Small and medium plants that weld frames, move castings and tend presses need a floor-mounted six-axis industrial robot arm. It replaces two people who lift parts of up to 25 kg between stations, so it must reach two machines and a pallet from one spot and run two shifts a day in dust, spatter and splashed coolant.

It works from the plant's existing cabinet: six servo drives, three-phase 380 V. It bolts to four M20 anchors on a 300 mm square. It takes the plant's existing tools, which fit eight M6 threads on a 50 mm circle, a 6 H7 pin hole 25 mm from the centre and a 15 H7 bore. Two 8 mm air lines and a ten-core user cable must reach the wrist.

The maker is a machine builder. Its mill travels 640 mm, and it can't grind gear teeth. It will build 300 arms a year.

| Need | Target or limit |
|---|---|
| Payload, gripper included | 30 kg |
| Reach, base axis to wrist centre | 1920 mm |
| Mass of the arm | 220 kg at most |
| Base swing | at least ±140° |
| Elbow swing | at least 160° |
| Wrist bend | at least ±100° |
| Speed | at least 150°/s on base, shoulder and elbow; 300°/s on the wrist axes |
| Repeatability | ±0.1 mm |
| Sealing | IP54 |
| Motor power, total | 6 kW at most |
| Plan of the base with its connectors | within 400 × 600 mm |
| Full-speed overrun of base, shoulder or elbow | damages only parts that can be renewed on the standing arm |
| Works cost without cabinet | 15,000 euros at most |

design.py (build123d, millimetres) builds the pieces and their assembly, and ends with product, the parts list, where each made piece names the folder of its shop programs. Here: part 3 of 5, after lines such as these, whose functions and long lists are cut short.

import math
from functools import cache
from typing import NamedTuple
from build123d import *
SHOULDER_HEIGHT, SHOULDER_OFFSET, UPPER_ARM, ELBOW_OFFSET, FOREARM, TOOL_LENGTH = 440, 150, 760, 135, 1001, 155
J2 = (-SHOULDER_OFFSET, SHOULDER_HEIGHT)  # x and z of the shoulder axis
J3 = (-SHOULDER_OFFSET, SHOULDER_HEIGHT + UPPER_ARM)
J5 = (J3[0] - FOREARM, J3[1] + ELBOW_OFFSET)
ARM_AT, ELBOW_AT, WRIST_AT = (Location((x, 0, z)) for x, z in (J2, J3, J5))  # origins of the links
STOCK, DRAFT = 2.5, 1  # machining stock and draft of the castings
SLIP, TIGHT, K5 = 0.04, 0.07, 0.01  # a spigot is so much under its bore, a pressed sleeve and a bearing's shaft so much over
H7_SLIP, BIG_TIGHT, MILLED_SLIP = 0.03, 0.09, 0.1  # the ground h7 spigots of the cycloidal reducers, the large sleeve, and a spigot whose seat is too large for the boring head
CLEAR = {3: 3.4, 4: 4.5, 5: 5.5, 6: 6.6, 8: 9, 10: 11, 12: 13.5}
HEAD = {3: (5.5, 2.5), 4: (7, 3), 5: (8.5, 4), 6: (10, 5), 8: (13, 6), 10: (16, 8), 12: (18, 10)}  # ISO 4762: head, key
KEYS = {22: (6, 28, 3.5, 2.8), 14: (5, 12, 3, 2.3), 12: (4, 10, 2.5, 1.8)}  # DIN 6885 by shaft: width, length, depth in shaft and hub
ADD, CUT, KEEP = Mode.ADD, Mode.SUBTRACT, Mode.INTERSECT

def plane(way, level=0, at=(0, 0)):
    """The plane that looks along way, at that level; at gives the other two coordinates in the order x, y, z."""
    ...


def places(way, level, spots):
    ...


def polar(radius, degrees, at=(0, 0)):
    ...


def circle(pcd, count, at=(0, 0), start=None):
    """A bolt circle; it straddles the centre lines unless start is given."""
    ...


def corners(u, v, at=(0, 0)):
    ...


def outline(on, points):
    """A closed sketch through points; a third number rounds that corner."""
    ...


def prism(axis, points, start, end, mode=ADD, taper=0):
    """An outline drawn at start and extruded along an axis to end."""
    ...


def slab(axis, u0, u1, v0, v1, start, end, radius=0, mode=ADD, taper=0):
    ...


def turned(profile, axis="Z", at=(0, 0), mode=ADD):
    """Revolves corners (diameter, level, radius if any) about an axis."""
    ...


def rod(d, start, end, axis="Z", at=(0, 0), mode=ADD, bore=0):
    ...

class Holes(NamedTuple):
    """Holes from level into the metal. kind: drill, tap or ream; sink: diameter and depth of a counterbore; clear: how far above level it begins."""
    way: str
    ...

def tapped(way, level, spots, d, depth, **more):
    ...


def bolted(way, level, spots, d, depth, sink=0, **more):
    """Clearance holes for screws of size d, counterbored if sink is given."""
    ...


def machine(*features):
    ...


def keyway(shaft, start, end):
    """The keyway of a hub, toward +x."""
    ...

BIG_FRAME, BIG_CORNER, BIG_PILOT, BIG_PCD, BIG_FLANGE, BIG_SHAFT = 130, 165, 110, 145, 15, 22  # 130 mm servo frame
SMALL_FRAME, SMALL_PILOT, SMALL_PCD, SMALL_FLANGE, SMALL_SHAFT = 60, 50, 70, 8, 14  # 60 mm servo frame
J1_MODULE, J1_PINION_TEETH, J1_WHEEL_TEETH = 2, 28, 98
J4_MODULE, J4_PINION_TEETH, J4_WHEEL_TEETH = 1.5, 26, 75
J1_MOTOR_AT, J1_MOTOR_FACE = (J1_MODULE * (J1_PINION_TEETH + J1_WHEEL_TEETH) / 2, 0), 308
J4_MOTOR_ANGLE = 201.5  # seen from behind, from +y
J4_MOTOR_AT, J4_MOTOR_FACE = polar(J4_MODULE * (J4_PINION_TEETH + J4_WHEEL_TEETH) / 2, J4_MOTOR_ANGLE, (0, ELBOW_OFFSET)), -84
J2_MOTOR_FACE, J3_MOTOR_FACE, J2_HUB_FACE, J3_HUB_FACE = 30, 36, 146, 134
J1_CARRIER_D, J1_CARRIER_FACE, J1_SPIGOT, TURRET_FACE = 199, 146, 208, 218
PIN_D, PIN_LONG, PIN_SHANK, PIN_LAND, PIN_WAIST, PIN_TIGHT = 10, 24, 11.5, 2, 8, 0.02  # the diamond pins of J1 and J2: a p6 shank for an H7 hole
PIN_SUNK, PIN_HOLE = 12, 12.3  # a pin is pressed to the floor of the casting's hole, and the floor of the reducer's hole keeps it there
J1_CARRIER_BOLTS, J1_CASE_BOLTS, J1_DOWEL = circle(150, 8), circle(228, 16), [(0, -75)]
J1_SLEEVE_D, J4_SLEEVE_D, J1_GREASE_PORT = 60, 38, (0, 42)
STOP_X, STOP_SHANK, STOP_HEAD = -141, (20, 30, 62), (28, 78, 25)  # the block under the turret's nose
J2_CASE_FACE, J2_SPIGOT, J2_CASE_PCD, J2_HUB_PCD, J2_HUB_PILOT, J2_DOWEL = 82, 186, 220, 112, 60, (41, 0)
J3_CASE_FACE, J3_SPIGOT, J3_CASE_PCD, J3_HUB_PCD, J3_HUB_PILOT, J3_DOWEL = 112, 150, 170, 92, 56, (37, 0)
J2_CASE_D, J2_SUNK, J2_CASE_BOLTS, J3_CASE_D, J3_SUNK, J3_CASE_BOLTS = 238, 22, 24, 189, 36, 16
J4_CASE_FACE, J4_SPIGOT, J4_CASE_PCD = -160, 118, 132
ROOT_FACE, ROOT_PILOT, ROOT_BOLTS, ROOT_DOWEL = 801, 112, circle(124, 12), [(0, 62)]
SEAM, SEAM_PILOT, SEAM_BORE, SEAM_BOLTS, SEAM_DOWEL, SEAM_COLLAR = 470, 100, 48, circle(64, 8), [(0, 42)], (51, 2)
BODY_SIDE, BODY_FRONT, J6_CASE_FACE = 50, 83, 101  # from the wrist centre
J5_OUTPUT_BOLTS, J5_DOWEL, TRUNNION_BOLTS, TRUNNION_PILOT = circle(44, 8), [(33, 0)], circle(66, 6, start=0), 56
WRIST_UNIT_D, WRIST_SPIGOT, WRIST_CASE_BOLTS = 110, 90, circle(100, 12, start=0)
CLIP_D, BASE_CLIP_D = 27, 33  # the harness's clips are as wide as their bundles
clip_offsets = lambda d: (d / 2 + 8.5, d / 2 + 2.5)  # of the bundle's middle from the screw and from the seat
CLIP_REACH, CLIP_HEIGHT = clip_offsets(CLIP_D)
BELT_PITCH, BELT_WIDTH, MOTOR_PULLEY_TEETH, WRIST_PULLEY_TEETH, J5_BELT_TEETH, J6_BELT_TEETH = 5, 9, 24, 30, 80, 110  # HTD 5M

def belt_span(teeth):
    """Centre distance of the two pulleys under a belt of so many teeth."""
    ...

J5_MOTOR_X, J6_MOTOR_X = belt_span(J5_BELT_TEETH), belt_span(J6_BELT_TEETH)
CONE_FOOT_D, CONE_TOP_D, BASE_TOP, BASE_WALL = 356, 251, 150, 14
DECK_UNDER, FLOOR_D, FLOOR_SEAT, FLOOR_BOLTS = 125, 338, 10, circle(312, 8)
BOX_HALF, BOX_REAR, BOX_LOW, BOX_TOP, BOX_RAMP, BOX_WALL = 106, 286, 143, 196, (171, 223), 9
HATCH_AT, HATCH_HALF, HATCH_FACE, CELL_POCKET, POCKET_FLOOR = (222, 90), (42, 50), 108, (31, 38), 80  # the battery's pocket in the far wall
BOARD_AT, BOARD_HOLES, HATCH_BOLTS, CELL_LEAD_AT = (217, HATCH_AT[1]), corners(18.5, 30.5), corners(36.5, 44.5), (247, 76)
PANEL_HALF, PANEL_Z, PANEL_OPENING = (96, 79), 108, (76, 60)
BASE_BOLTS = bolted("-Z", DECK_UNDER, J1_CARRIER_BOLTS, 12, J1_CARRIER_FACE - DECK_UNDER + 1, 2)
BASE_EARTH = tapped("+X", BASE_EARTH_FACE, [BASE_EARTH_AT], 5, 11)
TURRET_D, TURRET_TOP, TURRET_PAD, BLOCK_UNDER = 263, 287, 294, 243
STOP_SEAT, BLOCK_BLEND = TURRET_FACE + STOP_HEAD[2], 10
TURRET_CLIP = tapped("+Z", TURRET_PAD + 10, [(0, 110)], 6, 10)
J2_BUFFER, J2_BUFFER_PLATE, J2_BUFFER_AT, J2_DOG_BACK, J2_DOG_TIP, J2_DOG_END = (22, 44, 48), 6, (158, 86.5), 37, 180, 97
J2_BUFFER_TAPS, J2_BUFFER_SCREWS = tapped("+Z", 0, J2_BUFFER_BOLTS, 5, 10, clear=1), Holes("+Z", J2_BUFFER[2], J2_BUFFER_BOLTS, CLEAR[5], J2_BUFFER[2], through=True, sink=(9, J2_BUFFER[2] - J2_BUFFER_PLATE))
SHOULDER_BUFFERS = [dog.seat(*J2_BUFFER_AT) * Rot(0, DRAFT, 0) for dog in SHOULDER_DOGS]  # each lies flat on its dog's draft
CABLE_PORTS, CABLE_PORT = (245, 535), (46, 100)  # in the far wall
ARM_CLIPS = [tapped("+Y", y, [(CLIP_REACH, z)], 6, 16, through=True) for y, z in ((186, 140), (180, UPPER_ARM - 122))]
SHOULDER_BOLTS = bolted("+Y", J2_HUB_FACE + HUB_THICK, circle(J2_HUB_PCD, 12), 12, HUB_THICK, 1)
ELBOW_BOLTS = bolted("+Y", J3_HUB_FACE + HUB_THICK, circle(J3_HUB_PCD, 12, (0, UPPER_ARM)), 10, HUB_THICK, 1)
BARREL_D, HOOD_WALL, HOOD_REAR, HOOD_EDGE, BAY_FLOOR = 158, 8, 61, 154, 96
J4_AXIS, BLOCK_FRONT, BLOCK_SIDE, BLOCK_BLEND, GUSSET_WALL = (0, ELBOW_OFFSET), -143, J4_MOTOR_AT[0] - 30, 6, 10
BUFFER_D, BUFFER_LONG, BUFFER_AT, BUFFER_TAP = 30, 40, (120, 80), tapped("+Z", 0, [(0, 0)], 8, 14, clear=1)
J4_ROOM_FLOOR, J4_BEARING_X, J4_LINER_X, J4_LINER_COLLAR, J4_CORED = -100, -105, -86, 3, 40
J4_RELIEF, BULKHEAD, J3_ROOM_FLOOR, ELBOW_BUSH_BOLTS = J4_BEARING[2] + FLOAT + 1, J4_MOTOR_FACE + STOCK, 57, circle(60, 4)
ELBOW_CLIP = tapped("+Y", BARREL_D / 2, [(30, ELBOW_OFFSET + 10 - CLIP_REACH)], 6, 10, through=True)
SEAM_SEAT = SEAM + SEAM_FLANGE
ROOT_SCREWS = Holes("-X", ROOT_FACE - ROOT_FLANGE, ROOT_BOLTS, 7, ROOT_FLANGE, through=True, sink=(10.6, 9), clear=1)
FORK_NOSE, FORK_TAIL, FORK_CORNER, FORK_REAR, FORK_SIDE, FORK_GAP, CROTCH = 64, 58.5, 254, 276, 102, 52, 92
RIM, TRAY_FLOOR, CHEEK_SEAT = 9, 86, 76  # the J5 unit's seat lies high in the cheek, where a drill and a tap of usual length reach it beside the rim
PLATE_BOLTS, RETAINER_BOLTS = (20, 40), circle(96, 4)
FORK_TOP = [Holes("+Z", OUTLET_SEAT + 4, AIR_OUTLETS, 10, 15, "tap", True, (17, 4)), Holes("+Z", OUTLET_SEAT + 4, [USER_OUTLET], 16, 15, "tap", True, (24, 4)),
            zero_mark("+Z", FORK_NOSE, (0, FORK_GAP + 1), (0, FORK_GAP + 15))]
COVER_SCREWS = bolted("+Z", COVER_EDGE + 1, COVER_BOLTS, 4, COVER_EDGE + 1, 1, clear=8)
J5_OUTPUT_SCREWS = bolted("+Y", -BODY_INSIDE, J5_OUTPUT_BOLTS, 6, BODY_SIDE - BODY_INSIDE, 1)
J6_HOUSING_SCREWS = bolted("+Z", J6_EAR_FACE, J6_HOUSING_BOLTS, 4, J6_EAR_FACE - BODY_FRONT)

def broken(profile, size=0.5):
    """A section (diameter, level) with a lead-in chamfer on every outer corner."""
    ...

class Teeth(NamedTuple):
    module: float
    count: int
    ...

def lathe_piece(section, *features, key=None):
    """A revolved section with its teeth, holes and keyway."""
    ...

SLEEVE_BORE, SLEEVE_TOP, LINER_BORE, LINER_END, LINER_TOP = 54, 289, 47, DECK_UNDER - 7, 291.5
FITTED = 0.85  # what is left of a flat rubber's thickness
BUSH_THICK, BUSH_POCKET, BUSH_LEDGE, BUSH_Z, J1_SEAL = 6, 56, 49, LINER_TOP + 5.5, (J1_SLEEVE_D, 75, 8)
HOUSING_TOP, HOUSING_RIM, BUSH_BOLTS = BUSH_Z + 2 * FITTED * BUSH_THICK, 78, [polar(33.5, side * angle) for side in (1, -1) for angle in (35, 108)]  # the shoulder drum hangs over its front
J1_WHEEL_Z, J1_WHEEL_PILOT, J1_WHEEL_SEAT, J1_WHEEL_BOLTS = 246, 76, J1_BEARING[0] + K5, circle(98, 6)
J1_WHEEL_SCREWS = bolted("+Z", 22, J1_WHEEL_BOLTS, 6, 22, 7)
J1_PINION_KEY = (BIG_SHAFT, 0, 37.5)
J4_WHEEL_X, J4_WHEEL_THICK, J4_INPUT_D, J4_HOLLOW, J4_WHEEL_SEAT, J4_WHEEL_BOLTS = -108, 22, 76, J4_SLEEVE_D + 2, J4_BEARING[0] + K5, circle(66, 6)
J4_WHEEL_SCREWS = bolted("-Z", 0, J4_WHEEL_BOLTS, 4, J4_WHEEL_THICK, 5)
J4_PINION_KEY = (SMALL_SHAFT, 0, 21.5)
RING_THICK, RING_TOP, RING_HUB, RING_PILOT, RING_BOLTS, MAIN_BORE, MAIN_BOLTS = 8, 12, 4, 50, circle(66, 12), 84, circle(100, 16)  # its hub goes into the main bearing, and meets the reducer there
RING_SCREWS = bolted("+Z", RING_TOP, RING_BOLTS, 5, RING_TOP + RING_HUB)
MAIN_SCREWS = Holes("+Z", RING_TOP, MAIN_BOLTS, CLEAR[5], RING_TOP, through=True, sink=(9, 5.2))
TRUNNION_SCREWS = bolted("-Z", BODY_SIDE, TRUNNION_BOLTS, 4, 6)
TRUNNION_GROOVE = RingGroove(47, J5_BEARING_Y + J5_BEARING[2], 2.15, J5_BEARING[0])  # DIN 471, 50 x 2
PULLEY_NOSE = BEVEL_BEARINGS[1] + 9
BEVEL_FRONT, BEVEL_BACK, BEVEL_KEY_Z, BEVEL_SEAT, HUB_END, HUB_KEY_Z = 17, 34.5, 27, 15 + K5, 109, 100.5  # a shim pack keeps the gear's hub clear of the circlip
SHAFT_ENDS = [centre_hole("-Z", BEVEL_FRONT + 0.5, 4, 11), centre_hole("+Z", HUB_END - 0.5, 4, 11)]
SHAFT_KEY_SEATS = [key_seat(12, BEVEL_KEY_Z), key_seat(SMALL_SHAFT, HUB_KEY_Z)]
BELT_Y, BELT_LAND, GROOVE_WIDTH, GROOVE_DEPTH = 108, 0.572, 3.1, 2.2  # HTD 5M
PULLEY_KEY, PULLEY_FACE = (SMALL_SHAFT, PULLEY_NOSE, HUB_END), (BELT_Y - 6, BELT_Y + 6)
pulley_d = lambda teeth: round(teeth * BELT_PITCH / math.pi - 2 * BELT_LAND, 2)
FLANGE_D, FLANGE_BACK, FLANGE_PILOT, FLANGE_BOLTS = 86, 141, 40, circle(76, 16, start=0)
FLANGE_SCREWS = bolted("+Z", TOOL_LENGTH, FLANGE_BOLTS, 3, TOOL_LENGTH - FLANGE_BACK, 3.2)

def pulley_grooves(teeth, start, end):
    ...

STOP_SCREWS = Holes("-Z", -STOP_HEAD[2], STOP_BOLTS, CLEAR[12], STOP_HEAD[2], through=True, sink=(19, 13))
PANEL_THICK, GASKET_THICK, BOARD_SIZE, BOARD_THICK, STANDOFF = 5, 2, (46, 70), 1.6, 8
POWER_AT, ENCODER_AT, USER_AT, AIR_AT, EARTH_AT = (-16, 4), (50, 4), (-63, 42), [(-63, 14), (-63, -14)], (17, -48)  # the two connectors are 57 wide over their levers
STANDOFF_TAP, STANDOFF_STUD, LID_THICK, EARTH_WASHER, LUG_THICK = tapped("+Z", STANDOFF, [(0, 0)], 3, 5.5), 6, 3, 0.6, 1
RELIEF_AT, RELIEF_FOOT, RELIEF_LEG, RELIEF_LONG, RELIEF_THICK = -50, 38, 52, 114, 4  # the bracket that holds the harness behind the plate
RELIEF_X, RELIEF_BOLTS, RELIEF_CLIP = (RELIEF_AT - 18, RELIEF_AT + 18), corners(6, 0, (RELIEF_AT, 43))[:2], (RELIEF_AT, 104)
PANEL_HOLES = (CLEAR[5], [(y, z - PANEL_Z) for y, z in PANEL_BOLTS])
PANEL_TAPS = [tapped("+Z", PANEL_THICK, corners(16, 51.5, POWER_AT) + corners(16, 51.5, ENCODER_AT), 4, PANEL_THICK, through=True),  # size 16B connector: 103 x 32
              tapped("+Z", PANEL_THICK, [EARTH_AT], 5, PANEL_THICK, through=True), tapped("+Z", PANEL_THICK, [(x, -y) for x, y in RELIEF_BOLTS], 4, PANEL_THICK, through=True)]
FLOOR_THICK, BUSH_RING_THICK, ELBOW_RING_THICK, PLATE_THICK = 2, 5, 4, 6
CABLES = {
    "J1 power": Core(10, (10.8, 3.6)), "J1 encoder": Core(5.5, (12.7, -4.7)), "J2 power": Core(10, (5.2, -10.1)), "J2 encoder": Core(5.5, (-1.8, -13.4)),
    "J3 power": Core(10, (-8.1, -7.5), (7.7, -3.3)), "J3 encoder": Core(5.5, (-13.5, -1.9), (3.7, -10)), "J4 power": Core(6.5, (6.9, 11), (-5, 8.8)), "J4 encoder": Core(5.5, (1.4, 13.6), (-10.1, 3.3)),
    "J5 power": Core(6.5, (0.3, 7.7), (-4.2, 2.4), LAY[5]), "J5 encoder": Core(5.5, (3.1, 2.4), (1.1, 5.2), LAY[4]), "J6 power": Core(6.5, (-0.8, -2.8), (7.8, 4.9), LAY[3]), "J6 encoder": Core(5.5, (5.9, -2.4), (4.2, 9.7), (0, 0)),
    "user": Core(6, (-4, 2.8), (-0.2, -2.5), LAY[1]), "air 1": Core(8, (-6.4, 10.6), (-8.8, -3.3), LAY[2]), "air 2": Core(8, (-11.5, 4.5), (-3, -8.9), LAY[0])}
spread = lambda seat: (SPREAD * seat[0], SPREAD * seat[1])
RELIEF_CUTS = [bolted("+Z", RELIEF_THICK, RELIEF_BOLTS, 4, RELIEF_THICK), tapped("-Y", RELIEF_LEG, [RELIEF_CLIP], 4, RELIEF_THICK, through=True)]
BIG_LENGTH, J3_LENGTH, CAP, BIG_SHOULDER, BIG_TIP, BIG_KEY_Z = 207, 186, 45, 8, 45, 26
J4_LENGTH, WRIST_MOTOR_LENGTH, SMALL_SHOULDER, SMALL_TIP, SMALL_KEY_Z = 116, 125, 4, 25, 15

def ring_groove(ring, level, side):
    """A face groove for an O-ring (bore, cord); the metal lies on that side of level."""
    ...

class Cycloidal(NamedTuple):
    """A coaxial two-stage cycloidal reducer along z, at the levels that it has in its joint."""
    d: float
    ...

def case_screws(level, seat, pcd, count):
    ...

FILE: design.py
# Each O-ring lies inside its bolt circle, so that no screw hole passes it by
J2_REDUCER = Cycloidal(J2_CASE_D, J2_CASE_FACE, J2_SUNK, [(J2_CASE_D, 100), (202, 100), (202, 141)], J2_HUB_FACE, J2_SPIGOT, 172, J2_HUB_PILOT, case_screws(100, J2_CASE_FACE, J2_CASE_PCD, J2_CASE_BOLTS),
                       tapped("+Z", J2_HUB_FACE, circle(J2_HUB_PCD, 12), 12, 24), Holes("+Z", J2_HUB_FACE, [J2_DOWEL], PIN_D, PIN_HOLE, "ream"), (190, 3), (65, 2))
J3_REDUCER = Cycloidal(J3_CASE_D, J3_CASE_FACE, J3_SUNK, [(J3_CASE_D, 131)], J3_HUB_FACE, J3_SPIGOT, 136, J3_HUB_PILOT, case_screws(131, J3_CASE_FACE, J3_CASE_PCD, J3_CASE_BOLTS),
                       tapped("+Z", J3_HUB_FACE, circle(J3_HUB_PCD, 12), 10, 19), Holes("+Z", J3_HUB_FACE, [J3_DOWEL], 8, 12, "ream"), (152, 2), (60, 2))
INPUT_GEAR_END = 82  # from the motor's flange


def make_input_gear():
    """The sun pinion that comes with a cycloidal reducer, in the motor's coordinates."""
    return lathe_piece(broken([(BIG_SHAFT, BIG_SHOULDER), (34, BIG_SHOULDER), (34, 52), (17, 52), (17, 66), (21, 66), (21, INPUT_GEAR_END), (CLEAR[6], INPUT_GEAR_END), (CLEAR[6], BIG_TIP + 0.5), (BIG_SHAFT, BIG_TIP + 0.5)]),
                       Teeth(1.5, 12, 66.5, INPUT_GEAR_END), key=(BIG_SHAFT, BIG_SHOULDER, BIG_TIP))


NECK_RING_D, NECK_RING_UNDER, J1_CASE_RING, J1_CARRIER_RING = 247, 160, (210, 2), (100, 3)
J1_CASE_SCREWS = Holes("-Z", NECK_RING_UNDER, J1_CASE_BOLTS, CLEAR[10], TURRET_FACE - NECK_RING_UNDER, through=True, sink=(16.4, 11))
J1_CARRIER_TAPS, J1_INPUT_TAPS = tapped("-Z", J1_CARRIER_FACE, J1_CARRIER_BOLTS, 12, 25), tapped("+Z", J1_WHEEL_Z, J1_WHEEL_BOLTS, 6, 14, through=True)


def make_j1_reducer_case():
    with BuildPart() as case:
        bore = J1_CARRIER_D + 0.6
        turned([(bore, NECK_RING_UNDER), (NECK_RING_D, NECK_RING_UNDER), (NECK_RING_D, TURRET_FACE), (J1_SPIGOT - H7_SLIP, TURRET_FACE), (J1_SPIGOT - H7_SLIP, TURRET_FACE + 7), (J1_SPIGOT - 2, TURRET_FACE + 8), (bore, TURRET_FACE + 8)])
        machine(J1_CASE_SCREWS)
        ring_groove(J1_CASE_RING, TURRET_FACE, -1)
    return case.part


def make_j1_reducer_carrier():
    with BuildPart() as carrier:
        turned(broken([(64, J1_CARRIER_FACE), (J1_CARRIER_D - H7_SLIP, J1_CARRIER_FACE), (J1_CARRIER_D - H7_SLIP, 224), (92, 224), (92, 200), (64, 200)], 1))
        for spot in circle(148, 3):  # planet gears on the crankshafts
            turned([(0, 223), (20, 223), (20, 225), (50, 225), (50, 231), (0, 231)], at=spot)
        machine(J1_CARRIER_TAPS, Holes("-Z", J1_CARRIER_FACE, J1_DOWEL, PIN_D, PIN_HOLE, "ream"))
        rod(8, J1_CARRIER_FACE, 200, at=J1_GREASE_PORT, mode=CUT)  # the grease leaves the discs by this port
        ring_groove(J1_CARRIER_RING, J1_CARRIER_FACE, 1)
    return carrier.part


def make_j1_reducer_input():
    return lathe_piece(broken([(64, 200.3), (91.4, 200.3), (91.4, 232), (112, 232), (112, J1_WHEEL_Z), (J1_WHEEL_PILOT - SLIP, J1_WHEEL_Z), (J1_WHEEL_PILOT - SLIP, J1_WHEEL_Z + 3.5), (64, J1_WHEEL_Z + 3.5)]), J1_INPUT_TAPS)


# The J4 reducer only turns the forearm. A crossed roller bearing carries it, and is screwed to the barrel through the reducer's flange
J4_CASE_D, J4_CASE_LENGTH, J4_FLANGE, J4_CASE_PILOT, J4_OUTPUT_Z, J4_CASE_RING = 143, 31, 7, 116, 32, (120, 2)
J4_HUB_Z, J4_INPUT_Z, ROLLER_PITCH, ROLLER_Z, ROLLER_HALF = J4_OUTPUT_Z - RING_HUB, J4_CASE_FACE - J4_WHEEL_X + J4_WHEEL_THICK, 111, 17, 5
J4_CASE_SCREWS = Holes("+Z", J4_CASE_LENGTH, circle(J4_CASE_PCD, 12), CLEAR[5], J4_CASE_LENGTH, through=True, sink=(9, 6))
J4_OUTPUT_TAPS, J4_INPUT_TAPS, MAIN_TAPS = tapped("+Z", J4_HUB_Z, RING_BOLTS, 5, 11), tapped("-Z", J4_INPUT_Z, J4_WHEEL_BOLTS, 4, 10), tapped("+Z", J4_OUTPUT_Z, MAIN_BOLTS, 5, 9)


def make_j4_reducer_case():
    with BuildPart() as case:
        spigot, pilot, rear = J4_SPIGOT - H7_SLIP, J4_CASE_PILOT - H7_SLIP, J4_INPUT_Z + 4
        turned(broken([(77, rear), (110, rear), (110, -8), (spigot, -8), (spigot, 0), (J4_CASE_D, 0), (J4_CASE_D, J4_FLANGE), (pilot, J4_FLANGE), (pilot, J4_FLANGE + 2.3), (80.6, J4_FLANGE + 2.3),
                       (80.6, 2), (96, 2), (96, -20.3), (77, -20.3)]))
        machine(J4_CASE_SCREWS)
        ring_groove(J4_CASE_RING, 0, 1)
        ring_groove(J4_CASE_RING, J4_FLANGE, -1)
    return case.part


def make_j4_reducer_output():
    return lathe_piece(broken([(J4_HOLLOW, 2), (80, 2), (80, J4_HUB_Z), (RING_PILOT - SLIP, J4_HUB_Z), (RING_PILOT - SLIP, J4_HUB_Z + 2.5), (J4_HOLLOW, J4_HUB_Z + 2.5)]), J4_OUTPUT_TAPS)


def make_j4_reducer_input():
    return lathe_piece(broken([(J4_HOLLOW, J4_INPUT_Z), (J4_INPUT_D - SLIP, J4_INPUT_Z), (J4_INPUT_D - SLIP, -20), (95.4, -20), (95.4, 1.7), (J4_HOLLOW, 1.7)]), J4_INPUT_TAPS)


def roller_track(gap):
    d = ROLLER_PITCH + gap
    return [(d, ROLLER_Z - ROLLER_HALF), (d + 2 * ROLLER_HALF, ROLLER_Z), (d, ROLLER_Z + ROLLER_HALF)]


def make_main_bearing_outer_ring():
    d, step = ROLLER_PITCH + 0.2, J4_FLANGE + 2.6
    return lathe_piece(broken([(d, J4_CASE_LENGTH), (J4_CASE_D, J4_CASE_LENGTH), (J4_CASE_D, J4_FLANGE), (J4_CASE_PILOT, J4_FLANGE), (J4_CASE_PILOT, step), (d, step), *roller_track(0.2)]), J4_CASE_SCREWS)


def make_main_bearing_inner_ring():
    rear = J4_FLANGE + 3
    return lathe_piece(broken([(ROLLER_PITCH, J4_OUTPUT_Z), (MAIN_BORE, J4_OUTPUT_Z), (MAIN_BORE, rear), (ROLLER_PITCH, rear), *roller_track(0)]), MAIN_TAPS)


J5_CASE_SCREWS, J5_OUTPUT_TAPS = bolted("+Z", TRAY_FLOOR, WRIST_CASE_BOLTS, 4, TRAY_FLOOR - CHEEK_SEAT, 1), tapped("-Z", BODY_SIDE, J5_OUTPUT_BOLTS, 6, 15)
J6_CASE_END, SMALL_RING = 135, (52, 2)
J6_CASE_SCREWS = Holes("+Z", J6_CASE_END, WRIST_CASE_BOLTS, CLEAR[4], J6_CASE_END - J6_CASE_FACE, through=True, sink=(7.4, 7))
J6_OUTPUT_TAPS = tapped("+Z", FLANGE_BACK, FLANGE_BOLTS, 3, 5.7, through=True)


def make_j5_reducer_case():
    return lathe_piece(broken([(84.6, 56), (WRIST_SPIGOT - SLIP, 56), (WRIST_SPIGOT - SLIP, CHEEK_SEAT), (WRIST_UNIT_D, CHEEK_SEAT), (WRIST_UNIT_D, TRAY_FLOOR), (72, TRAY_FLOOR), (72, 91), (20.6, 91), (20.6, 85),
                               (61, 85), (61, 72), (84.6, 72)]), J5_CASE_SCREWS)


def make_j5_reducer_output():
    return lathe_piece(broken([(0, BODY_SIDE - 3.5), (28 - SLIP, BODY_SIDE - 3.5), (28 - SLIP, BODY_SIDE), (84, BODY_SIDE), (84, 71.7), (0, 71.7)]), J5_OUTPUT_TAPS, Holes("-Z", BODY_SIDE, J5_DOWEL, 6, 9, "ream"))


def make_j5_reducer_input():
    return lathe_piece(broken([(0, 72.2), (60.4, 72.2), (60.4, 84.7), (20, 84.7), (20, PULLEY_NOSE), (13.98, PULLEY_NOSE), (13.98, HUB_END - 0.5), (0, HUB_END - 0.5)]), SHAFT_ENDS[1], SHAFT_KEY_SEATS[1])


def make_j6_reducer_case():
    return lathe_piece(broken([(61, 95), (WRIST_SPIGOT - SLIP, 95), (WRIST_SPIGOT - SLIP, J6_CASE_FACE), (WRIST_UNIT_D, J6_CASE_FACE), (WRIST_UNIT_D, J6_CASE_END), (68.6, J6_CASE_END), (68.6, 110), (61, 110)]), J6_CASE_SCREWS)


def make_j6_reducer_output():
    with BuildPart() as output:
        turned(broken([(22, HUB_END + 0.4), (60.4, HUB_END + 0.4), (60.4, 110.3), (68, 110.3), (68, J6_CASE_END + 0.3), (FLANGE_D, J6_CASE_END + 0.3), (FLANGE_D, FLANGE_BACK), (FLANGE_PILOT - SLIP, FLANGE_BACK),
                       (FLANGE_PILOT - SLIP, FLANGE_BACK + 2.5), (22, FLANGE_BACK + 2.5)]))
        machine(J6_OUTPUT_TAPS)
        ring_groove(SMALL_RING, FLANGE_BACK, -1)
    return output.part


def make_j6_reducer_input():
    return lathe_piece(broken([(SMALL_SHAFT, PULLEY_NOSE), (20.4, PULLEY_NOSE), (20.4, 95.5), (60.4, 95.5), (60.4, HUB_END), (SMALL_SHAFT, HUB_END)], 0.3), key=PULLEY_KEY)


# ---------------------------------------------------------------- Other bought parts
BEVEL_MODULE, BEVEL_TEETH, BEVEL_FACE = 2, 20, 9


def make_mitre_gear():
    """Its apex is the origin, and a gap lies toward +x."""
    pitch = BEVEL_MODULE * BEVEL_TEETH / 2
    cone = pitch * math.sqrt(2)  # also the pitch radius on the back cone
    small = (cone - BEVEL_FACE) / cone
    back = lambda height, f=1: (2 * f * (pitch + height / math.sqrt(2)), f * (pitch - height / math.sqrt(2)))
    base = cone * math.cos(math.radians(20))
    involute = lambda r: math.tan(a := math.acos(min(base / r, 1))) - a
    half = lambda r: (math.pi * BEVEL_MODULE / 2 + 0.2) / (2 * cone) - involute(cone) + involute(r)
    flank = [(r * math.cos(half(r)) - cone, r * math.sin(half(r))) for r in (cone + h * BEVEL_MODULE for h in (-1.25, -0.8, -0.4, 0, 0.4, 0.8, 1.2))]
    with BuildPart() as gap:
        loft([outline(Plane((f * pitch, 0, f * pitch), x_dir=(1, 0, -1), z_dir=(1, 0, 1)), [(f * u, f * v) for u, v in flank + [(u, -v) for u, v in flank[::-1]]]) for f in (small - 0.05, 1.05)], ruled=True)
    with BuildPart() as gear:
        turned([(12, BEVEL_FRONT), (back(-3, small)[0] - 2, BEVEL_FRONT), back(-3, small), back(BEVEL_MODULE, small), back(BEVEL_MODULE), back(-5), (25, back(-5)[1]), (25, BEVEL_BACK), (12, BEVEL_BACK)])
        add([gap.part.rotate(Axis.Z, 360 * k / BEVEL_TEETH) for k in range(BEVEL_TEETH)], mode=CUT)
        keyway(12, BEVEL_FRONT - 2, BEVEL_BACK)
    return gear.part


PULLEY_END = TRAY_FLOOR + SMALL_TIP + 0.5


def make_motor_pulley():
    d, (low, high) = pulley_d(MOTOR_PULLEY_TEETH), PULLEY_FACE
    with BuildPart() as pulley:
        hub = TRAY_FLOOR + SMALL_SHOULDER
        turned([(SMALL_SHAFT, hub), (26, hub), (26, low - 1.2), (d + 5, low - 1.2), (d + 5, low), (d, low), (d, high), (d + 5, high), (d + 5, high + 1.2), (20, high + 1.2), (20, PULLEY_END), (SMALL_SHAFT, PULLEY_END)])
        pulley_grooves(MOTOR_PULLEY_TEETH, low, high)
        keyway(SMALL_SHAFT, hub, PULLEY_END)
    return pulley.part


def make_belt(teeth):
    """Round the wrist pulley at the origin and the motor pulley on +x."""
    r1, r2 = (n * BELT_PITCH / (2 * math.pi) for n in (WRIST_PULLEY_TEETH, MOTOR_PULLEY_TEETH))
    span = belt_span(teeth)
    lean = math.degrees(math.asin((r1 - r2) / span))
    with BuildPart() as belt:
        for height, mode in ((1.17, ADD), (0.02 - BELT_LAND, CUT)):
            a, b = polar(r1 + height, 90 - lean), polar(r2 + height, 90 - lean, (span, 0))
            with BuildSketch(Plane.XY.offset(BELT_Y)):
                with BuildLine():
                    Line(a, b)
                    ThreePointArc(b, (span + r2 + height, 0), (b[0], -b[1]))
                    Line((b[0], -b[1]), (a[0], -a[1]))
                    ThreePointArc((a[0], -a[1]), (-r1 - height, 0), a)
                make_face()
            extrude(amount=BELT_WIDTH / 2, both=True, mode=mode)
        run = [polar(s, -lean, polar(r1 - BELT_LAND, 90 - lean)) for s in range(3 * BELT_PITCH, int(span) - 2 * BELT_PITCH, BELT_PITCH)]
        with BuildSketch(Plane.XY.offset(BELT_Y)):  # teeth of the free runs
            with Locations(*[(x, side * (y - 0.3)) for x, y in run for side in (-1, 1)]):
                Circle(1.4)
        extrude(amount=BELT_WIDTH / 2, both=True)
    return belt.part


@cache
def make_screw(d, length):
    """ISO 4762."""
    head, key = HEAD[d]
    with BuildPart() as screw:
        turned([(0, -length), (0.8 * d, -length), (d, 0.1 * d - length), (d, 0), (head, 0), (head, 0.9 * d), (head - 0.2 * d, d), (0, d)])
        with BuildSketch(Plane.XY.offset(d)) as socket:
            RegularPolygon(key / 2, 6, major_radius=False)
        extrude(socket.sketch, -0.55 * d, mode=CUT)
    return screw.part


def make_headless(profile, key):
    """A countersunk screw or a screw plug."""
    with BuildPart() as screw:
        turned(profile)
        with BuildSketch(Plane.XY.offset(profile[-1][1])):
            RegularPolygon(key / 2, 6, major_radius=False)
        extrude(amount=-2.2, mode=CUT)
    return screw.part


@cache
def make_dowel(d, length):
    return lathe_piece(broken([(0, 0), (d, 0), (d, length), (0, length)], 0.1 * d))


def make_diamond_pin():
    """Its head bears on two lands, toward +x and -x. It clocks a reducer that its spigot centres, and lets the hole lie 0.1 nearer or farther."""
    shank, head = PIN_D + PIN_TIGHT, PIN_D - SLIP
    with BuildPart() as pin:
        turned([(0, 0), (shank - 2, 0), (shank, 1), (shank, PIN_SHANK), (head, PIN_SHANK), (head, PIN_LONG - 1), (head - 2, PIN_LONG), (0, PIN_LONG)])
        land = math.sqrt(head ** 2 - PIN_LAND ** 2) / 2
        for side in (-1, 1):
            relief = [(-PIN_D, PIN_LAND / 2), (-land, PIN_LAND / 2), (0, PIN_WAIST / 2), (land, PIN_LAND / 2), (PIN_D, PIN_LAND / 2), (PIN_D, PIN_D), (-PIN_D, PIN_D)]
            prism("Z", [(x, side * y) for x, y in relief], PIN_SHANK, PIN_LONG, CUT)
    return pin.part


def make_ring(bore, d, width, edge=0.3):
    return lathe_piece(broken([(bore, 0), (d, 0), (d, width), (bore, width)], edge))


def bearing_ring(size, section):
    """A ring of a thin ball bearing (bore, outside, width), from fractions of its section."""
    bore, d, width = size
    return lathe_piece(broken([(bore + a * (d - bore), b * width) for a, b in section], 0.06 * width))


def make_inner_ring(size):
    return bearing_ring(size, [(0, 0), (0.35, 0), (0.35, 0.26), (0.735, 0.26), (0.735, 0.74), (0.35, 0.74), (0.35, 1), (0, 1)])


def make_outer_ring(size):
    return bearing_ring(size, [(0.38, 0), (1, 0), (1, 1), (0.38, 1), (0.38, 0.745), (0.74, 0.745), (0.74, 0.255), (0.38, 0.255)])


def make_key(shaft):
    """DIN 6885 A."""
    width, length, _, _ = KEYS[shaft]
    with BuildPart() as key:
        with BuildSketch():
            SlotOverall(length, width)
        extrude(amount=width)
        chamfer(key.faces().filter_by(Axis.Z).edges(), 0.3 if width > 4 else 0.2)
    return key.part


def make_o_ring(bore, cord):
    with BuildPart() as ring:
        Torus((bore + cord) / 2, cord / 2)
    return ring.part


def make_lip_seal(shaft, d, width):
    """Its open side is at +z."""
    case = [(0.93, 0), (1, 0.1), (1, 0.9), (0.93, 1), (0.76, 1), (0.72, 0.95), (0.72, 0.28)]
    lip = [(0.3, 0.28), (0.25, 0.42), (0.3, 0.56), (0.36, 0.88), (0.23, 0.95), (0, 0.72), (0.205, 0.28), (0.22, 0)]
    return lathe_piece([(shaft + a * (d - shaft), b * width) for a, b in case] + [(shaft + 2 * a * width, b * width) for a, b in lip])


NECK_SEAL_BORE = 194  # it is stretched onto the carrier


def make_neck_seal():
    high = NECK_RING_UNDER - BASE_TOP
    return lathe_piece([(NECK_SEAL_BORE, 0), (224, 0), (224, high - 1.5), (209, high - 1.5), (206, high + 1), (203, high - 1.5), (NECK_SEAL_BORE, high - 1.5)])


def make_circlip():
    """DIN 472, 32 x 1.2."""
    with BuildPart() as clip:
        rod(33.7, 0, 1.2, bore=28)
        for side in (-1, 1):
            rod(5.3, 0, 1.2, at=polar(14.1, side * 20))
            rod(2.5, 0, 1.2, at=polar(14.1, side * 20), mode=CUT)
        slab("Z", 0, 20, -2, 2, 0, 1.2, mode=CUT)
    return clip.part


def make_shaft_circlip():
    """DIN 471, 50 x 2."""
    bore, thick = TRUNNION_GROOVE.d, 2
    with BuildPart() as clip:
        rod(bore + 8, 0, thick, at=(-1, 0))
        for side in (-1, 1):
            rod(7, 0, thick, at=polar(bore / 2 + 3.2, side * 12))
            rod(2.5, 0, thick, at=polar(bore / 2 + 3.6, side * 12), mode=CUT)
        rod(bore, 0, thick, mode=CUT)
        slab("Z", 0, bore, -2.5, 2.5, 0, thick, mode=CUT)
    return clip.part


def make_hexagon(profile, flats, start, end):
    """A turned fitting with a hexagon between start and end."""
    with BuildPart() as fitting:
        turned(profile)
        with BuildSketch(Plane.XY.offset(start)):
            RegularPolygon(flats / 2, 6, major_radius=False)
            if bore := min(d for d, _ in profile):
                Circle(bore / 2, mode=CUT)
        extrude(amount=end - start)
    return fitting.part


def make_grease_nipple():
    """DIN 71412 A, M6."""
    with BuildPart() as nipple:
        turned([(0, -5.5), (4.8, -5.5), (6, -4.9), (6, 3), (4.9, 4.4), (4.9, 5.8), (6.5, 6.8), (6.5, 7.9), (3.2, 10.5), (2, 10.5), (2, 10), (0, 10)])
        with BuildSketch():
            RegularPolygon(3.5, 6, major_radius=False, rotation=30)
        extrude(amount=3)
        with Locations((0, 0, 9.6)):
            Sphere(0.9)  # the ball that closes it
        rod(2.5, -5.5, 3, mode=CUT)
    return nipple.part


def make_bulkhead(bore, height):
    """A socket or an air coupling with an M16 x 1.5 panel thread."""
    return make_hexagon([(bore, -12), (16, -12), (16, 0), (17, 0), (17, height - 1), (15, height), (bore, height)], 19, 0, 4)


def make_panel_nut():
    return make_hexagon([(16, 0), (18, 0), (18, 3), (16, 3)], 19, 0, 3)


ANGLE_TOP, ANGLE_NUT, ANGLE_DROP, ANGLE_LEG = -8, 7, 13, 20  # an angle fitting's nut begins so far under the seat of the outlet
FITTING_TAIL = ANGLE_NUT - ANGLE_TOP  # the nut draws the fitting's sealing face against the end of the tail


def make_air_outlet():
    """Its tail goes through the fork's roof and takes the elbow under it."""
    return make_hexagon([(5, -FITTING_TAIL), (8, -FITTING_TAIL), (8, ANGLE_TOP + 1), (10, ANGLE_TOP + 1), (10, 0), (14, 0), (14, 14), (10, 16), (10, 21), (12, 22), (12, 26), (9, 28), (5, 28)], 14, 0, 9)


def make_wrist_socket():
    """A feed-through, whose inner end takes an M12 plug."""
    return make_hexagon([(0, -FITTING_TAIL), (12, -FITTING_TAIL), (12, ANGLE_TOP + 1), (16, ANGLE_TOP + 1), (16, 0), (18, 0), (18, 11), (13, 11), (13, 5), (0, 5)], 19, 0, 4)


def make_angle_fitting(d, flats, tube=0):
    """An elbow or angle plug under a swivel nut of thread d; its leg points to +x."""
    with BuildPart() as fitting:
        add(make_hexagon([(0, -ANGLE_DROP - 7), (11, -ANGLE_DROP - 7), (13.4, -ANGLE_DROP - 5.5), (13.4, -1), (0, -1)], flats, -ANGLE_NUT, 0))
        turned([(0, 0), (10, 0), (10, ANGLE_LEG - 12), (13, ANGLE_LEG - 12), (13, ANGLE_LEG, 1), (0, ANGLE_LEG)], "X", (0, -ANGLE_DROP))
        rod(d, -ANGLE_NUT, 0, mode=CUT)
        if tube:
            rod(5, -ANGLE_DROP - 3, 0, mode=CUT)
            turned([(0, 0), (4, 0), (4, 8.5), (tube, 8.5), (tube, ANGLE_LEG), (0, ANGLE_LEG)], "X", (0, -ANGLE_DROP), CUT)
    return fitting.part


def make_standoff():
    """Its stud points to -z."""
    with BuildPart() as standoff:
        with BuildSketch():
            RegularPolygon(2.75, 6, major_radius=False)
        extrude(amount=STANDOFF)
        rod(3, -STANDOFF_STUD, 0)
        machine(STANDOFF_TAP)
    return standoff.part


def make_earth_lug():
    with BuildPart() as lug:
        rod(10, 0, LUG_THICK)
        slab("Z", -10, 0, -3, 3, 0, LUG_THICK)
        rod(6, -17, -9, "X", (0, 3.2))
        rod(5.3, 0, LUG_THICK, mode=CUT)
    return lug.part


def make_earth_washer():
    """DIN 6797 A, pressed flat."""
    with BuildPart() as washer:
        with BuildSketch():
            Circle(5)
            Circle(2.65, mode=CUT)
            with PolarLocations(5, 8):
                Rectangle(2.4, 1.4, mode=CUT)
        extrude(amount=EARTH_WASHER)
    return washer.part


def make_lead_grommet():
    """It is slit, and is pushed into an 8 mm hole."""
    return lathe_piece([(2.5, -6), (7, -6), (8.2, -5), (8.2, 0), (10.5, 0), (10.5, 2), (2.5, 2)])


def make_stop_pad():
    return lathe_piece([(0, -8), (6, -8), (6, 0), (20, 0), (19, 12, 3), (0, 12)])


def make_buffer():
    return lathe_piece([(0, -12), (6.6, -12), (8, -11.3), (8, 0), (BUFFER_D, 0), (BUFFER_D, 2), (BUFFER_D - 2, BUFFER_LONG, 3), (0, BUFFER_LONG)])


def make_block_buffer():
    wide, long, high = J2_BUFFER
    with BuildPart() as block:
        slab("Z", -wide / 2, wide / 2, -long / 2, long / 2, 0, high, 3, taper=DRAFT)
        fillet(block.edges().group_by(Axis.Z)[-1], 2)
        machine(J2_BUFFER_SCREWS)
    return block.part


def make_heavy_connector():
    """A bulkhead housing of size 16B with its two locking levers and its keyed insert."""
    with BuildPart() as connector:
        slab("Z", -21.5, 21.5, -56.5, 56.5, 0, 4, 4)
        slab("Z", -21.5, 21.5, -46.5, 46.5, 4, 29, 5)
        slab("Z", -18, 18, -42, 42, 18, 29, 3, CUT)
        slab("Z", -17, 17, -40, 40, -16, 26, 2)
        with BuildSketch(Plane.XY.offset(26)):
            with GridLocations(7, 7, 4, 10):
                Circle(1.5)
        extrude(amount=-6, mode=CUT)
        for end in (-1, 1):
            for side in (-1, 1):
                rod(7, side * 21, side * 26, "X", (end * 26, 14))
                prism("X", [(end * y, z, 2) for y, z in ((20, 9), (32, 9), (62, 38), (62, 47), (48, 47), (20, 36))], side * 25.5, side * 28.5)
            slab("X", end * 57, end * 61, 38, 46, -26, 26, 1.5)
        machine(bolted("+Z", 4, corners(16, 51.5), 4, 4))
    return connector.part


def make_harness_clip(d, screw):
    """A P-clip; the screw is at the origin, the bundle runs along y on the side of -x."""
    reach, height = clip_offsets(d)
    with BuildPart() as clip:
        rod(2 * height, -7.5, 7.5, "Y", (-reach, height), bore=d)
        prism("Z", [(-reach, -7.5), (7.5, -7.5, 6), (7.5, 7.5, 6), (-reach, 7.5)], 0, 2)
        rod(screw + 0.4, 0, 2, mode=CUT)
        rod(11, 2, 12, mode=CUT)
    return clip.part


# ---------------------------------------------------------------- Where the pieces stand
def on(way, level=0, at=(0, 0)):
    return Location(plane(way, level, at))


def up(z):
    return Location((0, 0, z))


def spin(degrees):
    return Rot(0, 0, degrees)


HERE = Location()
PANEL = on("+X", BOX_REAR + FITTED * GASKET_THICK, (0, PANEL_Z))
PANEL_BACK, FLOOR = PANEL * on("-Z"), on("-Z", FLOOR_SEAT - FITTED * GASKET_THICK)
BOARD, LID = on("+Y", POCKET_FLOOR + STANDOFF, BOARD_AT) * spin(180), on("+Y", HATCH_FACE + FITTED * GASKET_THICK, HATCH_AT)
EARTH_SEATS = [PANEL * on("-Z", 0, EARTH_AT), BASE_EARTH.seats()[0]]
ELBOW_BUSH = ELBOW_AT * on("+X", BULKHEAD, J4_AXIS)
ELBOW_BUSH_RING = ELBOW_BUSH * up(FITTED * BUSH_THICK)
ANGLES = [WRIST_AT * seat * up(ANGLE_TOP) * spin(angle) for seat, angle in zip(FORK_TOP[0].seats() + FORK_TOP[1].seats(), (35, 0, 0))]  # two air elbows and the user plug
STOP, PAD, BUSH_RING = on("+Z", STOP_SEAT, (STOP_X, 0)), up(TURRET_PAD), up(HOUSING_TOP)
J4_LINER_SEAT = ELBOW_AT * on("-X", J4_LINER_X, J4_AXIS)
J2_UNIT, J3_UNIT, J4_UNIT = on("+Y", 0, J2), on("+Y", 0, J3), ELBOW_AT * on("-X", J4_CASE_FACE, J4_AXIS)
J4_INPUT, RING = J4_UNIT * spin(-J4_MOTOR_ANGLE), J4_UNIT * up(J4_OUTPUT_Z)
J4_GEAR = ELBOW_AT * on("-X", J4_WHEEL_X, J4_AXIS) * spin(-J4_MOTOR_ANGLE)
NEAR, FAR, TOOL = (WRIST_AT * on(way) for way in ("-Y", "+Y", "-X"))
J6_SHAFT = TOOL * spin(180 / BEVEL_TEETH)
J1_MOTOR, J2_MOTOR, J3_MOTOR = on("-Z", J1_MOTOR_FACE, J1_MOTOR_AT), on("+Y", J2_MOTOR_FACE, J2) * spin(-90), on("+Y", J3_MOTOR_FACE, J3)
J4_MOTOR = ELBOW_AT * on("-X", J4_MOTOR_FACE, J4_MOTOR_AT) * spin(180)
J1_ROTOR, J4_ROTOR = J1_MOTOR * spin(180 / J1_PINION_TEETH), J4_MOTOR * spin(180 / J4_PINION_TEETH - J4_MOTOR_ANGLE - 180)
J5_SIDE, J6_SIDE = NEAR * Location((J5_MOTOR_X, 0, 0)), FAR * Location((J6_MOTOR_X, 0, 0))
J5_MOTOR, J6_MOTOR = J5_SIDE * up(TRAY_FLOOR), J6_SIDE * up(TRAY_FLOOR)
WRIST_PLUGS = [(J5_MOTOR, 45), (J6_MOTOR, 0)]
BIG_MOTORS = [(J1_MOTOR, BIG_LENGTH), (J2_MOTOR, BIG_LENGTH), (J3_MOTOR, J3_LENGTH)]
CLIPS = [TURRET_CLIP.seats()[0] * spin(180), *[ARM_AT * clip.seats()[0] for clip in ARM_CLIPS], ELBOW_AT * ELBOW_CLIP.seats()[0] * spin(90)]
BASE_CLIP = PANEL_BACK * on("-Y", RELIEF_LEG, RELIEF_CLIP) * spin(180)
END_WASHERS = [J4_ROTOR * up(SMALL_SHOULDER + J4_PINION_KEY[2]), J5_SIDE * up(PULLEY_END), J6_SIDE * up(PULLEY_END), NEAR * up(HUB_END), FAR * up(HUB_END), FAR * on("-Z", BEVEL_FRONT),
               J6_SHAFT * up(HUB_END), J6_SHAFT * on("-Z", BEVEL_FRONT)]
END_WASHER_BODIES = ["J4 rotor", "J5 rotor", "J6 rotor", "J5 input", "cross shaft", "cross shaft", "J6 shaft", "J6 shaft"]
PINION_WASHER = J1_ROTOR * up(BIG_SHOULDER + J1_PINION_KEY[2])


def within(frame, seats):
    return [frame * seat for seat in seats]


def ring_seat(frame, ring, level, side):
    """An O-ring lies on the floor of its groove."""
    return frame * up(level + side * 0.27 * ring[1])


def key_place(shaft, z):
    return on("+X", shaft / 2 - KEYS[shaft][2], (0, z)) * spin(90)

def motor_seats(frame, flange, pcd):
    return within(frame, places("-Z", -flange, circle(pcd, 4)))


# All screws are of class 12.9 and are set with thread locker, which also seals the threads that go through a wall.
# Those that bear on aluminium or go into it are tightened only to 2.5 (M4), 5 (M5), 9 (M6) and 22 N m (M8). A root screw then holds 9 kN, at 225 MPa on its seat, against 4.4 kN in an emergency stop and 7.8 in a run into a J3 buffer.
# The J4 case screws have 15 mm of thread, which strips at 26 kN, and are tightened to 7.5 N m: each holds 9 kN against 4.1 and 7.3; a J3 case screw holds 17 kN, and its thread strips at 41
SCREWS = {  # ISO 4762: size, length, the body that carries them, and where their heads bear
    "J1 carrier screw": (12, 40, "base", BASE_BOLTS.seats()),
    "Panel screw": (5, 14, "base", within(PANEL, places("+Z", PANEL_THICK, PANEL_HOLES[1]))),
    "Connector screw": (4, 8, "base", within(PANEL * up(4), PANEL_TAPS[0].seats())),
    "Board screw": (3, 6, "base", within(BOARD, places("+Z", BOARD_THICK, BOARD_HOLES))),
    "Lid screw": (4, 12, "base", within(LID, places("+Z", LID_THICK, HATCH_BOLTS))),
    "Earth screw": (5, 6, "base", [EARTH_SEATS[0] * up(EARTH_WASHER + LUG_THICK)]),
    "Base earth screw": (5, 10, "base", [EARTH_SEATS[1] * up(EARTH_WASHER + LUG_THICK)]),
    "Relief screw": (4, 8, "base", within(PANEL_BACK, RELIEF_CUTS[0].seats())),
    "Base clip screw": (4, 6, "base", [BASE_CLIP * up(2)]),
    "Floor screw": (5, 12, "base", within(FLOOR, places("+Z", FLOOR_THICK, [(x, -y) for x, y in FLOOR_BOLTS]))),
    "J1 case screw": (10, 65, "turret", J1_CASE_SCREWS.seats()),
    "J1 wheel screw": (6, 25, "J1 input", within(up(J1_WHEEL_Z), J1_WHEEL_SCREWS.seats())),
    "J1 pinion screw": (6, 16, "J1 rotor", [PINION_WASHER * up(3)]),
    "Stop screw": (12, 30, "turret", within(STOP, STOP_SCREWS.seats())),
    "J1 motor screw": (8, 30, "turret", motor_seats(J1_MOTOR, BIG_FLANGE, BIG_PCD)),
    "J2 motor screw": (8, 30, "turret", motor_seats(J2_MOTOR, BIG_FLANGE, BIG_PCD)),
    "J3 motor screw": (8, 30, "elbow", motor_seats(J3_MOTOR, BIG_FLANGE, BIG_PCD)),
    "J2 gear screw": (6, 50, "J2 rotor", [J2_MOTOR * up(INPUT_GEAR_END)]),
    "J3 gear screw": (6, 50, "J3 rotor", [J3_MOTOR * up(INPUT_GEAR_END)]),
    "J2 case screw": (8, 25, "turret", within(J2_UNIT, J2_REDUCER.case_screws.seats())),
    "J2 hub screw": (12, 45, "upper arm", within(ARM_AT, SHOULDER_BOLTS.seats())),
    "Buffer screw": (5, 14, "turret", [frame * seat for frame in SHOULDER_BUFFERS for seat in J2_BUFFER_SCREWS.seats()]),
    "J3 case screw": (8, 25, "elbow", within(J3_UNIT, J3_REDUCER.case_screws.seats())),
    "J3 hub screw": (10, 40, "upper arm", within(ARM_AT, ELBOW_BOLTS.seats())),
    "Bush screw": (4, 12, "turret", within(BUSH_RING, places("+Z", BUSH_RING_THICK, BUSH_BOLTS))),
    "Turret clip screw": (6, 10, "turret", [CLIPS[0] * up(2)]),
    "Arm clip screw": (6, 10, "upper arm", [clip * up(2) for clip in CLIPS[1:3]]),
    "Elbow clip screw": (6, 10, "elbow", [CLIPS[3] * up(2)]),
    "Elbow bush screw": (4, 16, "elbow", within(ELBOW_BUSH_RING, places("+Z", ELBOW_RING_THICK, ELBOW_BUSH_BOLTS))),
    "J4 motor screw": (5, 16, "elbow", motor_seats(J4_MOTOR, SMALL_FLANGE, SMALL_PCD)),
    "J4 case screw": (5, 40, "elbow", within(J4_UNIT, J4_CASE_SCREWS.seats())),
    "J4 wheel screw": (4, 25, "J4 input", within(J4_GEAR, J4_WHEEL_SCREWS.seats())),
    "Ring screw": (5, 25, "forearm", within(RING, RING_SCREWS.seats())),
    "Main bearing screw": (5, 14, "forearm", within(RING, MAIN_SCREWS.seats())),
    "Root screw": (6, 20, "forearm", within(WRIST_AT, ROOT_SCREWS.seats())),
    "Seam screw": (8, 35, "forearm", within(WRIST_AT, places("+X", SEAM_SEAT, SEAM_BOLTS))),
    "J5 case screw": (4, 16, "forearm", within(NEAR, J5_CASE_SCREWS.seats())),
    "J5 output screw": (6, 25, "wrist", within(WRIST_AT, J5_OUTPUT_SCREWS.seats())),
    "Trunnion screw": (4, 14, "wrist", within(FAR, places("+Z", BODY_SIDE + TRUNNION_SCREWS.depth, TRUNNION_BOLTS))),
    "Retainer screw": (4, 12, "forearm", within(FAR, places("+Z", TRAY_FLOOR + 2, RETAINER_BOLTS))),
    "J6 housing screw": (4, 16, "wrist", within(TOOL, J6_HOUSING_SCREWS.seats())),
    "J6 case screw": (4, 35, "wrist", within(TOOL, J6_CASE_SCREWS.seats())),
    "Flange screw": (3, 16, "flange", within(TOOL, FLANGE_SCREWS.seats())),
    "J5 motor screw": (5, 14, "forearm", motor_seats(J5_MOTOR, SMALL_FLANGE, SMALL_PCD)),
    "J6 motor screw": (5, 14, "forearm", motor_seats(J6_MOTOR, SMALL_FLANGE, SMALL_PCD)),
    "J5 plate screw": (5, 16, "forearm", within(J5_MOTOR, places("+Z", PLATE_THICK, corners(*PLATE_BOLTS)))),
    "J6 plate screw": (5, 16, "forearm", within(J6_MOTOR, places("+Z", PLATE_THICK, corners(*PLATE_BOLTS)))),
    "Near cover screw": (4, 12, "forearm", within(NEAR * up(FORK_SIDE), COVER_SCREWS.seats())),
    "Far cover screw": (4, 12, "forearm", within(FAR * up(FORK_SIDE), COVER_SCREWS.seats()))}


def fitted(name):
    d, length, _, seats = SCREWS[name]
    return [(seat, make_screw(d, length)) for seat in seats]


# ---------------------------------------------------------------- Harness
def arm(x, y, z):
    return "upper arm", Vector(J2[0] + x, y, J2[1] + z)


def elbow(x, y, z):
    return "elbow", Vector(J3[0] + x, y, J3[1] + z)


def fork(x, y, z):
    return "forearm", Vector(J5[0] + x, y, J5[1] + z)


def fixed(body, x, y, z):
    return body, Vector(x, y, z)


X, Y, Z = Vector(1, 0, 0), Vector(0, 1, 0), Vector(0, 0, 1)
LOW_RUN, HIGH_RUN = [(0, clip.level + CLIP_HEIGHT, clip.spots[0][1]) for clip in ARM_CLIPS]
BASE_RUN = (BASE_CLIP * Location((-clip_offsets(BASE_CLIP_D)[0], 0, clip_offsets(BASE_CLIP_D)[1]))).position
TURRET_RUN = Vector(*TURRET_CLIP.spots[0], TURRET_CLIP.level) + (CLIP_REACH, 0, CLIP_HEIGHT)  # it passes behind the rear J2 dog
HOOD_RUN, HOOD_BEND, HOOD_Z = BARREL_D / 2 + CLIP_HEIGHT, (BARREL_D / 2 + CLIP_HEIGHT) / 2, ELBOW_CLIP.spots[0][1] + CLIP_REACH
PANEL_OUT = 130  # the bow in the cone, and the loops of the battery lead and of the base's earth wire, let the connector plate be drawn out so far, with 50 to spare
# The middle of the bundle: body, point and direction. The loops at J2 and J3 hang free between two clips.
# The cables are of the kind that bears 360 degrees of twist a metre: J1 gives them 160 degrees on 0.47 m, J4 150 on 0.8 m
IN_BASE = {  # from the bush back to the plate
    "over bush": (*fixed("turret", 0, 0, HOUSING_TOP), Z), "under bush": (*fixed("turret", 0, 0, LINER_TOP), Z), "liner": (*fixed("turret", 0, 0, TURRET_FACE), Z),
    "J1 in": (*fixed("base", 0, 0, LINER_END + 2), Z), "cone": (*fixed("base", -28, -62, 50), Vector(0, 1, 0.15)), "bow": (*fixed("base", 32, -125, 46), -X), "throat": (*fixed("base", 112, -61, 63), Vector(-0.63, -0.7, -0.34)),
    "past clip": ("base", BASE_RUN - 8 * X, -X), "clip": ("base", BASE_RUN + 8 * X, -X)}
ON_ARM = {
    "turret": (*fixed("turret", 20, 42, 348), Vector(0.45, 1, 0)), "turret clip": ("turret", TURRET_RUN - 8 * Y, Y), "past turret clip": ("turret", TURRET_RUN + 12 * Y, Y),
    "J2 loop": (*fixed("turret", -50, 222, 338), Vector(-0.8, 0.6, 0.5)), "J2 axis": (*arm(-24, 238, -4), Vector(-0.2, -0.05, 1)),
    "low clip": (*arm(*LOW_RUN[:2], LOW_RUN[2] - 10), Z), "past low clip": (*arm(*LOW_RUN[:2], LOW_RUN[2] + 30), Z),
    "low port": (*arm(0, 168, CABLE_PORTS[0]), Vector(0, -0.9, 1)), "inside": (*arm(0, 134, CABLE_PORTS[0] + 75), Z), "inside top": (*arm(0, 134, CABLE_PORTS[1] - 75), Z),
    "high port": (*arm(0, 166, CABLE_PORTS[1]), Vector(0, 0.9, 1)), "high clip": (*arm(*HIGH_RUN[:2], HIGH_RUN[2] - 30), Z), "past high clip": (*arm(*HIGH_RUN[:2], HIGH_RUN[2] + 10), Z),
    "J3 axis": (*elbow(-8, 228, 14), Vector(-0.1, 0.05, 1)), "J3 loop": (*elbow(-32, 208, 118), Vector(-0.15, -0.7, 0.7)), "over hub": (*elbow(-36, 144, HOOD_Z), Vector(0.15, -1, 0.05)),
    "elbow clip": (*elbow(ELBOW_CLIP.spots[0][0] - 10, HOOD_RUN, HOOD_Z), X), "past elbow clip": (*elbow(HOOD_REAR, HOOD_RUN, HOOD_Z), X),
    "hood rear": (*elbow(HOOD_REAR + HOOD_BEND, HOOD_BEND, HOOD_Z - 4), Vector(0, -1, -0.1)), "hood": (*elbow(HOOD_REAR, 0, ELBOW_OFFSET), -X)}
IN_FOREARM = {
    "over bush": (*elbow(BULKHEAD + 2 * BUSH_THICK, 0, ELBOW_OFFSET), -X), "under bush": (*elbow(BULKHEAD - 1, 0, ELBOW_OFFSET), -X), "sleeve": (*elbow(J4_ROOM_FLOOR - 20, 0, ELBOW_OFFSET), -X),
    "J4 out": (*fork(ROOT_FACE - 20, 0, 0), -X), "seam": (*fork(SEAM - 30, 0, 0), -X), "fork": (*fork(320, 0, 0), -X)}


def strand(run, seat, side, last=None):
    """One strand of a run, as far as a station; seat is its place in the bundle's section, whose first axis begins along side."""
    before, stations = None, []
    for name, (body, point, heading) in run.items():
        heading = heading.normalized()
        if before and (turn := before.cross(heading)).length > 1e-6:
            side = side.rotate(Axis((0, 0, 0), turn), before.get_angle(heading))
        u, v = spread(seat) if name.endswith("bush") else seat
        stations.append((body, point + side * u + heading.cross(side) * v, heading))
        before = heading
        if name == last:
            break
    return stations


def from_panel(at, y, z, depth=16 - PANEL_THICK):
    return "base", Vector(PANEL.position.X - depth, at[0] + y, PANEL_Z + at[1] + z), -X


def cable(d, *stations, finish="black rubber"):
    return {"d": d, "finish": finish, "through": [[body, [round(c, 1) for c in point], [round(c, 3) for c in Vector(heading).normalized()]] for body, point, heading in stations]}


def lead(name, start, *stations, last=None, **more):
    """A cable from the connector plate through each bundle in which it has a place; it leaves that of the upper arm at last."""
    core = CABLES[name]
    run = strand(IN_BASE, core.base, X)[::-1]
    if core.arm:
        run += strand(ON_ARM, core.arm, Z, last)
    if core.forearm:
        run += strand(IN_FOREARM, (core.forearm[0], -core.forearm[1]), Y)
    return cable(core.d, start, *run, *stations, **more)


def into(frame, *points):
    """Stations in the forearm on the x axis of a fitting, heading into it."""
    return [("forearm", (frame * Location(point)).position, -Plane(frame).x_dir) for point in points]


def to_lug(seat):
    """The end of an earth wire, in the barrel of its lug."""
    return "base", (seat * Location((-17, 0, EARTH_WASHER + 3.2))).position, Plane(seat).x_dir
